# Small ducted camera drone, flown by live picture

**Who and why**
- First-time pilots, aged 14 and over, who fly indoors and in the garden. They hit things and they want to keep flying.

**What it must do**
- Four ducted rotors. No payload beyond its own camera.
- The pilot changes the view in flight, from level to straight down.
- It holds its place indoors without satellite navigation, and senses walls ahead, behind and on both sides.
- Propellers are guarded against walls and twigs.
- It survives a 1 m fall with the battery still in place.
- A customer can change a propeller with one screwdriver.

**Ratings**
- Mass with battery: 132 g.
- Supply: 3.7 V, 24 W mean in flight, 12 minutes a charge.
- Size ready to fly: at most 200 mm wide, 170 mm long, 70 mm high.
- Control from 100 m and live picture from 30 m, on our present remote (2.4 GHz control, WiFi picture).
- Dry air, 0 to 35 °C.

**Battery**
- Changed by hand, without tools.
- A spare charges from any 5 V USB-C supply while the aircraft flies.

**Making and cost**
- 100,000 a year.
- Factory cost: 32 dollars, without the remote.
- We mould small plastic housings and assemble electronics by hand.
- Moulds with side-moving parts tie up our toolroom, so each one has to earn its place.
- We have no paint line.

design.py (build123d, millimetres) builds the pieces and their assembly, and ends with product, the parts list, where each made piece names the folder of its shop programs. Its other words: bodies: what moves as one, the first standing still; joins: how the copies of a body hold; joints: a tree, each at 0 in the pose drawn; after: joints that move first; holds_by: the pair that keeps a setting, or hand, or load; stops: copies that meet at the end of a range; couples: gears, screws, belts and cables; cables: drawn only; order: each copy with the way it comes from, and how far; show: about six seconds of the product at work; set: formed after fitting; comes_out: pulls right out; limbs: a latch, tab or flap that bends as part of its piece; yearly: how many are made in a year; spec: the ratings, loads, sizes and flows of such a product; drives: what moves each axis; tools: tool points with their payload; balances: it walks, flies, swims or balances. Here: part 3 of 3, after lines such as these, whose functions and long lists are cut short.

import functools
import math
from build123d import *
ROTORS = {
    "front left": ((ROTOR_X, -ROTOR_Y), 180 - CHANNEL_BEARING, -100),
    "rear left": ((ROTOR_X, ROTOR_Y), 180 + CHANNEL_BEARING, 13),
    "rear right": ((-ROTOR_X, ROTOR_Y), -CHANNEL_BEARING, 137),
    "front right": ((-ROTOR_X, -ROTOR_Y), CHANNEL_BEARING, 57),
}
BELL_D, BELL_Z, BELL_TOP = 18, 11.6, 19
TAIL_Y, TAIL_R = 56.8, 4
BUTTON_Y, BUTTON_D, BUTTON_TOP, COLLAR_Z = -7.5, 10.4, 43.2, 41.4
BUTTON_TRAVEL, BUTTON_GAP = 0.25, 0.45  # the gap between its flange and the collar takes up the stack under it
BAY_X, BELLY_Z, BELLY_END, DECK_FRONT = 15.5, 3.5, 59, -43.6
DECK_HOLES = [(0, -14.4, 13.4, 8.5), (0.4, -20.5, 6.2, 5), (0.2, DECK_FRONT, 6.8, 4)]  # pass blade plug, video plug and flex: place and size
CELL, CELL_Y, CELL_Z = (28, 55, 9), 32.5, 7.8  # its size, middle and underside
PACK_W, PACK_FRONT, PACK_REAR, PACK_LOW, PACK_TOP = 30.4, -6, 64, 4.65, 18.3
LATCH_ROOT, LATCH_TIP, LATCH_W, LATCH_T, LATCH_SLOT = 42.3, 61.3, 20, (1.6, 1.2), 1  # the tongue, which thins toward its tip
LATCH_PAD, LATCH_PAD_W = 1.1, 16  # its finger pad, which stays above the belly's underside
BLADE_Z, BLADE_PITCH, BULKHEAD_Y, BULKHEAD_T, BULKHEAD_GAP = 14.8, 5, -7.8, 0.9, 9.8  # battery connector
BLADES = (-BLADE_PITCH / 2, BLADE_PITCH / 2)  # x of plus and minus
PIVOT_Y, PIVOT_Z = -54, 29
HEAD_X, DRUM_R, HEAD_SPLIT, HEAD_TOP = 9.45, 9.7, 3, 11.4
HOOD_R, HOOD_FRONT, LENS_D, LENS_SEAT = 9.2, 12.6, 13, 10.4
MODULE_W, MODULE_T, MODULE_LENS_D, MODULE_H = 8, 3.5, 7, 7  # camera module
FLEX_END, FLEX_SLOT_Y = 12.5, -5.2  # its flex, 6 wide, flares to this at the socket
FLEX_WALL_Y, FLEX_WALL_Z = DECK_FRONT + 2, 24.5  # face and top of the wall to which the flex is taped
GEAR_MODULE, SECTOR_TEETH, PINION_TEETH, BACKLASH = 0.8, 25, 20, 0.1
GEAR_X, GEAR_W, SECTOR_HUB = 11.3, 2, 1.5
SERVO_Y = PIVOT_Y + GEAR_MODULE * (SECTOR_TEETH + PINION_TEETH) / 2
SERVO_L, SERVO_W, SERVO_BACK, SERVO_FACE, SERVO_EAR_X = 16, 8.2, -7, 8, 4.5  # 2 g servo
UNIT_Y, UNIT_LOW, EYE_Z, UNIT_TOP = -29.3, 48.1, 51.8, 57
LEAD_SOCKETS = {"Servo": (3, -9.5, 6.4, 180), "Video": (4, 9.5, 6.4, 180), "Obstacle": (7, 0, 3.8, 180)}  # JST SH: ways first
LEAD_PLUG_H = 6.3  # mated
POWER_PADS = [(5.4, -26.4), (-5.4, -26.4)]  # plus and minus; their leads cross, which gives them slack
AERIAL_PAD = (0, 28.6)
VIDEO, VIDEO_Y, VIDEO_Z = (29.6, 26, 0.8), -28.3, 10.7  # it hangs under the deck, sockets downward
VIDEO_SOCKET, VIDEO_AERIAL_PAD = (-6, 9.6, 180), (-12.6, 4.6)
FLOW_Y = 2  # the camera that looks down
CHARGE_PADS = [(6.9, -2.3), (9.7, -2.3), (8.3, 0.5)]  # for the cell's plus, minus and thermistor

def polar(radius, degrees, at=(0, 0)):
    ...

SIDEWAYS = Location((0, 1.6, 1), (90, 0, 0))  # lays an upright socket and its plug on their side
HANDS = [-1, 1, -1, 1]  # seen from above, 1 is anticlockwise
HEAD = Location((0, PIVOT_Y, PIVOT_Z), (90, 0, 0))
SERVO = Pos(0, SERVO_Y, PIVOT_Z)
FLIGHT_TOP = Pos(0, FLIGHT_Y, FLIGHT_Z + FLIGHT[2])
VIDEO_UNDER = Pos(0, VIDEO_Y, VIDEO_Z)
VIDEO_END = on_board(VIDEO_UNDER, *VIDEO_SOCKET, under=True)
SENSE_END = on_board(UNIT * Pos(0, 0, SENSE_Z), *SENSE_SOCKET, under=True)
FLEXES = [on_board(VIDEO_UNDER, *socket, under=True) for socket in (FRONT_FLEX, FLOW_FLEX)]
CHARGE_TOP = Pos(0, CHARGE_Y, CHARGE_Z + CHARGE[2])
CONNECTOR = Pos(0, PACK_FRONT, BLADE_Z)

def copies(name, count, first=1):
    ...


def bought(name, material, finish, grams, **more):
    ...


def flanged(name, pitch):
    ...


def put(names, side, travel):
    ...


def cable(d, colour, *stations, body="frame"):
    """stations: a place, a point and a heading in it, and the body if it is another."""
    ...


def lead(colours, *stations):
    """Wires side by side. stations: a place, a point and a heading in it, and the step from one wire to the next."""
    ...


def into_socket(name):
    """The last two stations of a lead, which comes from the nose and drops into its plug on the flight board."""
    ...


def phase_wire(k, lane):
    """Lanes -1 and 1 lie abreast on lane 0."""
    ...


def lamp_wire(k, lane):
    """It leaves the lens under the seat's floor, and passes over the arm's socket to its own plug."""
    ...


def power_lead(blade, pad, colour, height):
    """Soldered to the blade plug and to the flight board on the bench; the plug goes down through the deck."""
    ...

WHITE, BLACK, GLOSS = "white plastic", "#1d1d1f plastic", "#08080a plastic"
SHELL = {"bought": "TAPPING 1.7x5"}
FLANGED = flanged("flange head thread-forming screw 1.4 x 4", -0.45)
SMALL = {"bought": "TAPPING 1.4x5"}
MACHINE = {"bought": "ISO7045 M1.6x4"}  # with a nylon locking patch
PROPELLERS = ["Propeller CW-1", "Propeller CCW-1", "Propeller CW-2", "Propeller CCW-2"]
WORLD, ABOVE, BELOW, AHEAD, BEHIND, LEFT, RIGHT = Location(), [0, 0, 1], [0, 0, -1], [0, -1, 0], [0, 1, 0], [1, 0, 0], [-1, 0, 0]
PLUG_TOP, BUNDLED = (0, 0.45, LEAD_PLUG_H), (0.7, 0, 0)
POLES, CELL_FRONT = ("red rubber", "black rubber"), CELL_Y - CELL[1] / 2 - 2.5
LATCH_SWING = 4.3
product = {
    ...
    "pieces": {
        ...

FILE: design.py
        **{f"{name} {half}": bought(f"wire-to-board connector JST SH 1.0 mm, {ways} ways, 1 A", "PA6", finish, 0.02 * ways) for name, (ways, *_) in {**LEAD_SOCKETS, "Lamp": (2,)}.items() for half, finish in (("socket", "#e6dcc0 plastic"), ("plug", WHITE))},
        "Video side socket": bought("wire-to-board connector JST SH 1.0 mm, 4 ways, 1 A", "PA6", "#e6dcc0 plastic", 0.08),
        "Flex socket": bought("flex connector Hirose FH12 0.5 mm, 24 ways", "LCP", "#e6dcc0 plastic", 0.25),
        "Flow socket": bought("flex connector Hirose FH12 0.5 mm, 10 ways", "LCP", "#e6dcc0 plastic", 0.12),
        "Charge socket": bought("USB-C receptacle GCT USB4125, power only, 5 V 3 A", "stainless steel and LCP", "nickel", 0.5),
        "Cell": bought("lithium polymer pouch cell 902855, 3.7 V, 1300 mAh, 20 A, with protection board and thermistor", "foil pouch, lithium polymer", "silver foil", 26),
        "Battery socket": bought("battery blade socket, 2 poles, 5 mm pitch, 20 A", "PA6 and phosphor bronze", BLACK, 0.5),
        "Blade plug": bought("battery blade plug, 2 poles, 5 mm pitch, 20 A", "PA6 and brass", BLACK, 0.6),
        "Motor screw": MACHINE, "Propeller screw": {**MACHINE, "finish": "blackened steel"},
        "Frame screw": SHELL, "Cover screw": SHELL, "Belly screw": {"bought": "TAPPING 1.7x6"}, "Obstacle screw": {"bought": "TAPPING 1.7x12"},
        "Ring screw": SMALL, "Head screw": SMALL, "Bracket screw": SMALL, "Video screw": SMALL,
        "Board screw": FLANGED, "Sector screw": FLANGED, "Pinion screw": flanged("flange head screw M1.4 x 4, nylon locking patch", 0.3),
    },
    "bodies": {
        "frame": ["Lower frame-1"],
        **{f"{name} rotor": [f"Motor bell-{k + 1}", PROPELLERS[k], *copies("Propeller screw", 2, 2 * k + 1)] for k, name in enumerate(ROTORS)},
        "camera head": ["Camera back-1", "Camera hood-1", "Lens cover-1", "Camera module-1", "Tilt sector-1", "Sector screw-1", *copies("Head screw", 2)],
        "servo shaft": ["Servo output-1", "Tilt pinion-1", "Pinion screw-1"],
        "button": ["Switch plunger-1", "Power button-1"],
        "battery": ["Battery tray-1", "Battery lid-1", "Cell liner-1", "Cell-1", "Battery socket-1", "Charge board-1", "Charge socket-1"],
    },
    "joins": [
        *[[cage, "Duct frame-1", "snap"] for cage in copies("Cage", 2)],
        *[[lens, "Lower frame-1", "press"] for lens in copies("Lamp lens", 4)],
        *[[f"Lamp-{k}", f"Lamp lens-{k}", "glue"] for k in range(1, 5)],
        ["Lens cover-1", "Camera hood-1", "glue"],
        ["Camera module-1", "Camera back-1", "glue"],
        ["Flow camera-1", "Video board-1", "glue"],  # double-sided tape
        ["Power button-1", "Switch plunger-1", "rests"],  # and is captive under the top cover's collar
        ["Battery lid-1", "Battery tray-1", "weld"],  # by ultrasound
        ["Battery tray-1", "Charge board-1", "stake"],
        ["Cell liner-1", "Battery tray-1", "glue"],
        ["Cell-1", "Cell liner-1", "glue"],
        ["Charge socket-1", "Charge board-1", "solder"],
        *[[part, "Obstacle board-1", "solder"] for part in (*copies("Emitter", 4), "Receiver-1", "Obstacle socket-2")],
        *[[part, "Flight board-1", "solder"] for part in (*copies("Arm socket", 4), *copies("Lamp socket", 4), "Switch body-1", "Servo socket-1", "Video socket-1", "Obstacle socket-1")],
        *[[part, "Video board-1", "solder"] for part in ("Flex socket-1", "Flow socket-1", "Video side socket-1")],
    ],
    "joints": [
        *[{"name": name, "type": "hinge", "on": "frame", "moves": f"{name} rotor", "at": [*at, BELL_TOP], "axis": [0, 0, hand]} for (name, (at, _, _)), hand in zip(ROTORS.items(), HANDS)],
        {"name": "camera tilt", "type": "hinge", "on": "frame", "moves": "camera head", "at": [0, PIVOT_Y, PIVOT_Z], "axis": LEFT, "range": [0, 90]},
        {"name": "servo", "type": "hinge", "on": "frame", "moves": "servo shaft", "at": [GEAR_X, SERVO_Y, PIVOT_Z], "axis": LEFT},
        {"name": "power", "type": "slide", "on": "frame", "moves": "button", "at": [0, BUTTON_Y, BUTTON_TOP], "axis": BELOW, "range": [0, BUTTON_TRAVEL], "holds_by": ["Switch plunger-1", "Switch body-1"]},
        {"name": "battery", "type": "slide", "on": "frame", "moves": "battery", "at": [0, CELL_Y, BLADE_Z], "axis": BEHIND, "range": [0, 68], "comes_out": True, "after": {"latch": LATCH_SWING}, "holds_by": ["latch", "Belly cover-1"]},  # the tongue's barbs, in the belly's windows
    ],
    "limbs": [{"name": "latch", "of": "Battery tray-1", "box": [[-LATCH_W / 2 - 0.4, LATCH_ROOT, PACK_LOW - LATCH_PAD - 0.3], [LATCH_W / 2 + 0.4, LATCH_TIP + 0.3, PACK_LOW + LATCH_T[0] + 0.3]], "at": [0, LATCH_ROOT, PACK_LOW + LATCH_T[0] / 2], "axis": LEFT, "range": [0, LATCH_SWING]}],
    "stops": [{"joint": "latch", "at": LATCH_SWING, "between": ["latch", "Battery lid-1"]}],
    "couples": [{"follows": "servo", "drive": "camera tilt", "ratio": -SECTOR_TEETH / PINION_TEETH, "between": ["Tilt pinion-1", "Tilt sector-1"]}],
    "drives": [
        *[{"joint": name, "by": [f"Motor base-{k + 1}", f"Motor bell-{k + 1}"], "rated": 0.0053, "peak": 0.0066, "speed": 24050 * 6} for k, name in enumerate(ROTORS)],
        {"joint": "camera tilt", "by": ["Servo case-1", "Servo output-1"], "rated": 0.008, "peak": 0.022, "speed": 60},
    ],
    "tools": [{"on": "Lens cover-1", "at": [0, PIVOT_Y - HOOD_FRONT, PIVOT_Z], "payload_kg": 0}],
    "balances": True,
    # Rails and leads:
    #   VBAT, 3.7 V from the cell through the blade plug, 6.5 A mean by the rating, though the shafts alone ask 6.6 A: the four bridges, the lamps and the 3.0 V regulator.
    #     The controller reads a shunt in its return, holds the sum to 18 A, and stops all four bridges if a rotor jams.
    #   VSW, 3.7 V behind the flight board's load switch, 1 A: servo, video board and obstacle board.
    #   +3V0, 0.2 A: controllers, radio, inertial sensor and barometer; switched off, they sleep.
    #   Motors 1 to 4, 4.5 A peak each, which is 3.7 A rms in a phase: bridges 1 to 4, three AWG 22 wires each to its arm socket.
    #   Lamps 1 to 4, 20 mA: a pin of each bridge's controller, two wires each to its lamp socket. Tilt servo: the servo socket.
    #   Video board, 0.6 A: its buck-boost converter holds 3.3 V down to 2.5 V at the cell, and 2.8 and 1.2 V are made from that.
    #     The front camera has the parallel port and the flow camera an SPI port, so both run at once.
    #   Obstacle board: the controller sends 38 kHz bursts of 90 mA through each emitter in turn, and reads the receiver.
    #   Power button: SW1; a long press or a lost link stops all four bridges.
    #   Charging, with the pack out: 5 V from USB-C, 0.8 A through the pack's charge board, which reads the cell's thermistor.
    "cables": [
        # motors and lamps
        *[phase_wire(k, lane) for k in range(4) for lane in (-1, 0, 1)],
        *[lamp_wire(k, lane) for k in range(4) for lane in (-1, 1)],
        # blade plug to flight board; in the pack, cell to blade socket and charge board to cell
        *map(power_lead, BLADES, POWER_PADS, POLES, (BLADE_Z - 0.2, BLADE_Z + 1.6)),
        *[cable(1.5, colour, (CONNECTOR, (x, 5.5, 0), BEHIND), (WORLD, (x, CELL_FRONT, BLADE_Z), BEHIND), body="battery") for x, colour in zip(BLADES, POLES)],
        *[cable(0.7, colour, (CHARGE_TOP, (x, y, 0), ABOVE), (WORLD, (x, CELL_FRONT, BLADE_Z - 2.4), BEHIND), body="battery") for (x, y), colour in zip(CHARGE_PADS, (*POLES, "white rubber"))],
        # servo
        *lead(("brown", "red", "orange"), (SERVO, (-1, SERVO_L - SERVO_W / 2, 1), BEHIND, BUNDLED), (WORLD, (-7, BUTTON_Y, 33.5), BEHIND, BUNDLED), *into_socket("Servo")),
        # video board, pin 1 to pin 1
        *lead(("white", "yellow", "black", "red"), (VIDEO_END * SIDEWAYS, PLUG_TOP, ABOVE, RIGHT), (WORLD, (VIDEO_SOCKET[0] - 0.6, -11.2, 12.2), (-0.3, 0, 1), (-0.7, 0, 0)), (WORLD, (VIDEO_SOCKET[0] - 1.6, -15, 15), AHEAD, (-0.7, 0, 0)),
              (WORLD, (-3, -21, 15), (1, -0.3, 0.5), (-0.2, -0.7, 0)), (WORLD, (DECK_HOLES[1][0], -21.4, 23.4), ABOVE, (0.5, -0.5, 0)), (WORLD, (7, BUTTON_Y, 33.5), BEHIND, BUNDLED), *into_socket("Video")),
        # obstacle board; the lead lies in a long bight under the roof, so that it is plugged in with the top cover lying beside the aircraft
        *lead(("blue", "white", "white", "white", "white", "black", "red"), (SENSE_END, PLUG_TOP, ABOVE, RIGHT), (SENSE_END, (0, 0.45, LEAD_PLUG_H + 1.6), ABOVE, RIGHT), (WORLD, (4.5, UNIT_Y + 11, 37), BEHIND, BUNDLED), (WORLD, (7, BUTTON_Y, 37.5), BEHIND, BUNDLED),
              (WORLD, (7, 14, 36), (0, 1, -0.2), BUNDLED), *[(WORLD, (*polar(6.5, turn, (0.5, 28)), z), (*polar(1, turn + 90), slope), (*polar(0.7, turn), 0)) for turn, z, slope in ((0, 32.5, -0.25), (90, 31, 0), (180, 32.5, 0.25))],
              (WORLD, (-9, 11, 36.4), (0, -1, 0.1), (-0.7, 0, 0)), (WORLD, (-5, 3.5, 36.2), (1, 0, -0.2), (0, -0.7, 0)), *into_socket("Obstacle")),

        # the flexes of the two cameras are ribbons, given by their thickness; the front one is taped to its wall, and its loop above that unrolls as the head tilts
        cable(0.15, "#c8821e plastic", (HEAD, (0, -MODULE_W / 2, HEAD_SPLIT), (0, -0.3, -1), "camera head"), (HEAD, (0, FLEX_SLOT_Y, -DRUM_R + 1.2), (0, 0, -1), "camera head"),
              (WORLD, (0, DECK_FRONT, PIVOT_Z + 2), ABOVE), (WORLD, (0, DECK_FRONT + 1.5, PIVOT_Z + 3.8), BEHIND), (WORLD, (0, DECK_FRONT + 3, PIVOT_Z + 2), BELOW),
              *[(WORLD, (0, FLEX_WALL_Y - 0.2, z), BELOW) for z in (FLEX_WALL_Z, VIDEO_Z + VIDEO[2])], (FLEXES[0], (0, -4.4, 0.9), BEHIND)),
        cable(0.15, "#c8821e plastic", (VIDEO_UNDER, (MODULE_W / 2, FLOW_Y, -0.3), LEFT), (FLEXES[1], (0, -4.4, 0.9), BEHIND)),
        # quarter-wave wire aerials of the radio and of the WiFi link; their far ends are free
        cable(0.6, "grey rubber", (FLIGHT_TOP, (*AERIAL_PAD, 0), (0, 0.3, 1)), (WORLD, (-4, 44.5, 26.5), (-0.3, 1, 0)), (WORLD, (0, TAIL_Y - 4, 23), LEFT), (WORLD, (9.5, TAIL_Y - 4, 22), LEFT)),
        cable(0.6, "grey rubber", (VIDEO_UNDER, (*VIDEO_AERIAL_PAD, 0), BELOW), (VIDEO_UNDER, (VIDEO_AERIAL_PAD[0], 0, -4.5), AHEAD), (VIDEO_UNDER, (VIDEO_AERIAL_PAD[0], -7, -4.5), AHEAD), (VIDEO_UNDER, (-8, -12, -4.5), LEFT), (VIDEO_UNDER, (2, -12, -4.5), LEFT)),
    ],
    "order": [
        {"put": ["Lower frame-1"]},
        put(copies("Lamp lens", 4), BELOW, 12),
        put(copies("Lamp", 4), ABOVE, 16),
        *[put([f"Motor base-{k}", f"Motor stator-{k}", f"Motor bell-{k}", *copies("Motor bearing", 2, 2 * k - 1)], ABOVE, 20) for k in range(1, 5)],
        put(copies("Motor screw", 12), BELOW, 14),
        {"group": "head", "steps": [
            {"put": ["Camera back-1"]}, put(["Camera module-1"], AHEAD, 10), put(["Camera hood-1"], AHEAD, 14), put(copies("Head screw", 2), BEHIND, 18),
            put(["Lens cover-1"], AHEAD, 8), put(["Tilt sector-1"], LEFT, 8), put(["Sector screw-1"], LEFT, 8)]},
        put(["@head"], ABOVE, 25),
        put(["Servo case-1", "Servo output-1"], ABOVE, 20),
        put(["Servo bracket-1"], ABOVE, 12),
        put(copies("Bracket screw", 2), ABOVE, 12),
        put(["Tilt pinion-1"], LEFT, 10),
        put(["Pinion screw-1"], LEFT, 10),
        put(["Nose panel-1"], ABOVE, 25),
        {"group": "flight board", "steps": [
            {"put": ["Flight board-1"]}, put(["Switch body-1", "Switch plunger-1"], ABOVE, 8),
            put([*copies("Arm socket", 4), *copies("Lamp socket", 4), *(f"{name} socket-1" for name in LEAD_SOCKETS)], ABOVE, 8),
            put(copies("Damper", 4), ABOVE, 8)]},
        put(["@flight board"], ABOVE, 25),
        put(copies("Board screw", 4), ABOVE, 20),
        # the board lies open on both sides until the duct frame goes over it
        put(copies("Arm plug", 2), LEFT, 12),
        put(copies("Arm plug", 2, 3), RIGHT, 12),
        put([*copies("Lamp plug", 4), *(f"{name} plug-1" for name in LEAD_SOCKETS)], ABOVE, 10),
        put(["Duct frame-1"], ABOVE, 32),
        put(["Power button-1"], ABOVE, 16),
        {"group": "sensor", "steps": [
            {"put": ["Obstacle board-1"]}, put(["Obstacle socket-2"], BELOW, 8), put([*copies("Emitter", 4), "Receiver-1"], ABOVE, 10), put(["Obstacle plug-2"], BELOW, 8)]},
        {"group": "roof", "steps": [
            {"put": ["Top cover-1"]}, put(["Obstacle base-1"], ABOVE, 10), put(["@sensor"], ABOVE, 14), put(copies("Emitter window", 4), ABOVE, 8), put(["Light shield-1"], ABOVE, 10),
            put(["Receiver post-1"], ABOVE, 14), put(["Obstacle lid-1"], ABOVE, 14), put(copies("Obstacle screw", 2), BELOW, 35)]},
        put(["@roof"], ABOVE, 30),
        put(copies("Cover screw", 4), BELOW, 40),
        # the aircraft is now turned on its back, and the sockets of the video board face the worker
        put(copies("Frame screw", 4), BELOW, 20),
        put(copies("Ring screw", 8), BELOW, 20),
        {"group": "video board", "steps": [
            {"put": ["Video board-1"]}, put(["Flex socket-1", "Flow socket-1", "Video side socket-1"], BELOW, 6), put(["Flow camera-1"], BELOW, 10)]},
        put(["@video board"], BELOW, 14),
        put(copies("Video screw", 2), BELOW, 14),
        put(["Video plug-2"], BEHIND, 5),
        put(["Blade plug-1"], BELOW, 14),
        put(["Belly cover-1"], BELOW, 20),
        put(copies("Belly screw", 4), BELOW, 20),
        put(PROPELLERS, ABOVE, 16),
        put(copies("Propeller screw", 8), ABOVE, 14),
        put(copies("Cage", 2), ABOVE, 16),
        {"group": "battery", "steps": [
            {"put": ["Charge board-1"]}, put(["Charge socket-1"], ABOVE, 8), put(["Battery tray-1"], BELOW, 14), put(["Cell liner-1"], ABOVE, 14), put(["Cell-1"], ABOVE, 14),
            put(["Battery socket-1"], ABOVE, 10), put(["Battery lid-1"], ABOVE, 14)]},
        put(["@battery"], BEHIND, 72),
    ],
    "show": [
        {"move": {"power": BUTTON_TRAVEL}, "seconds": 0.3},
        {"move": {"power": 0}, "light": True, "seconds": 0.3},
        {"move": {name: 720 for name in ROTORS}, "seconds": 1.2, "steady": True},
        {"move": {**{name: 2520 for name in ROTORS}, "camera tilt": 90}, "seconds": 2.2, "steady": True},
        {"move": {**{name: 4320 for name in ROTORS}, "camera tilt": 0}, "seconds": 2.2, "steady": True},
    ],
    "spec": {"size": [180, 153, 60], "grams": 132, "volts": 3.7, "watts": 24, "run_hours": 0.2},
}
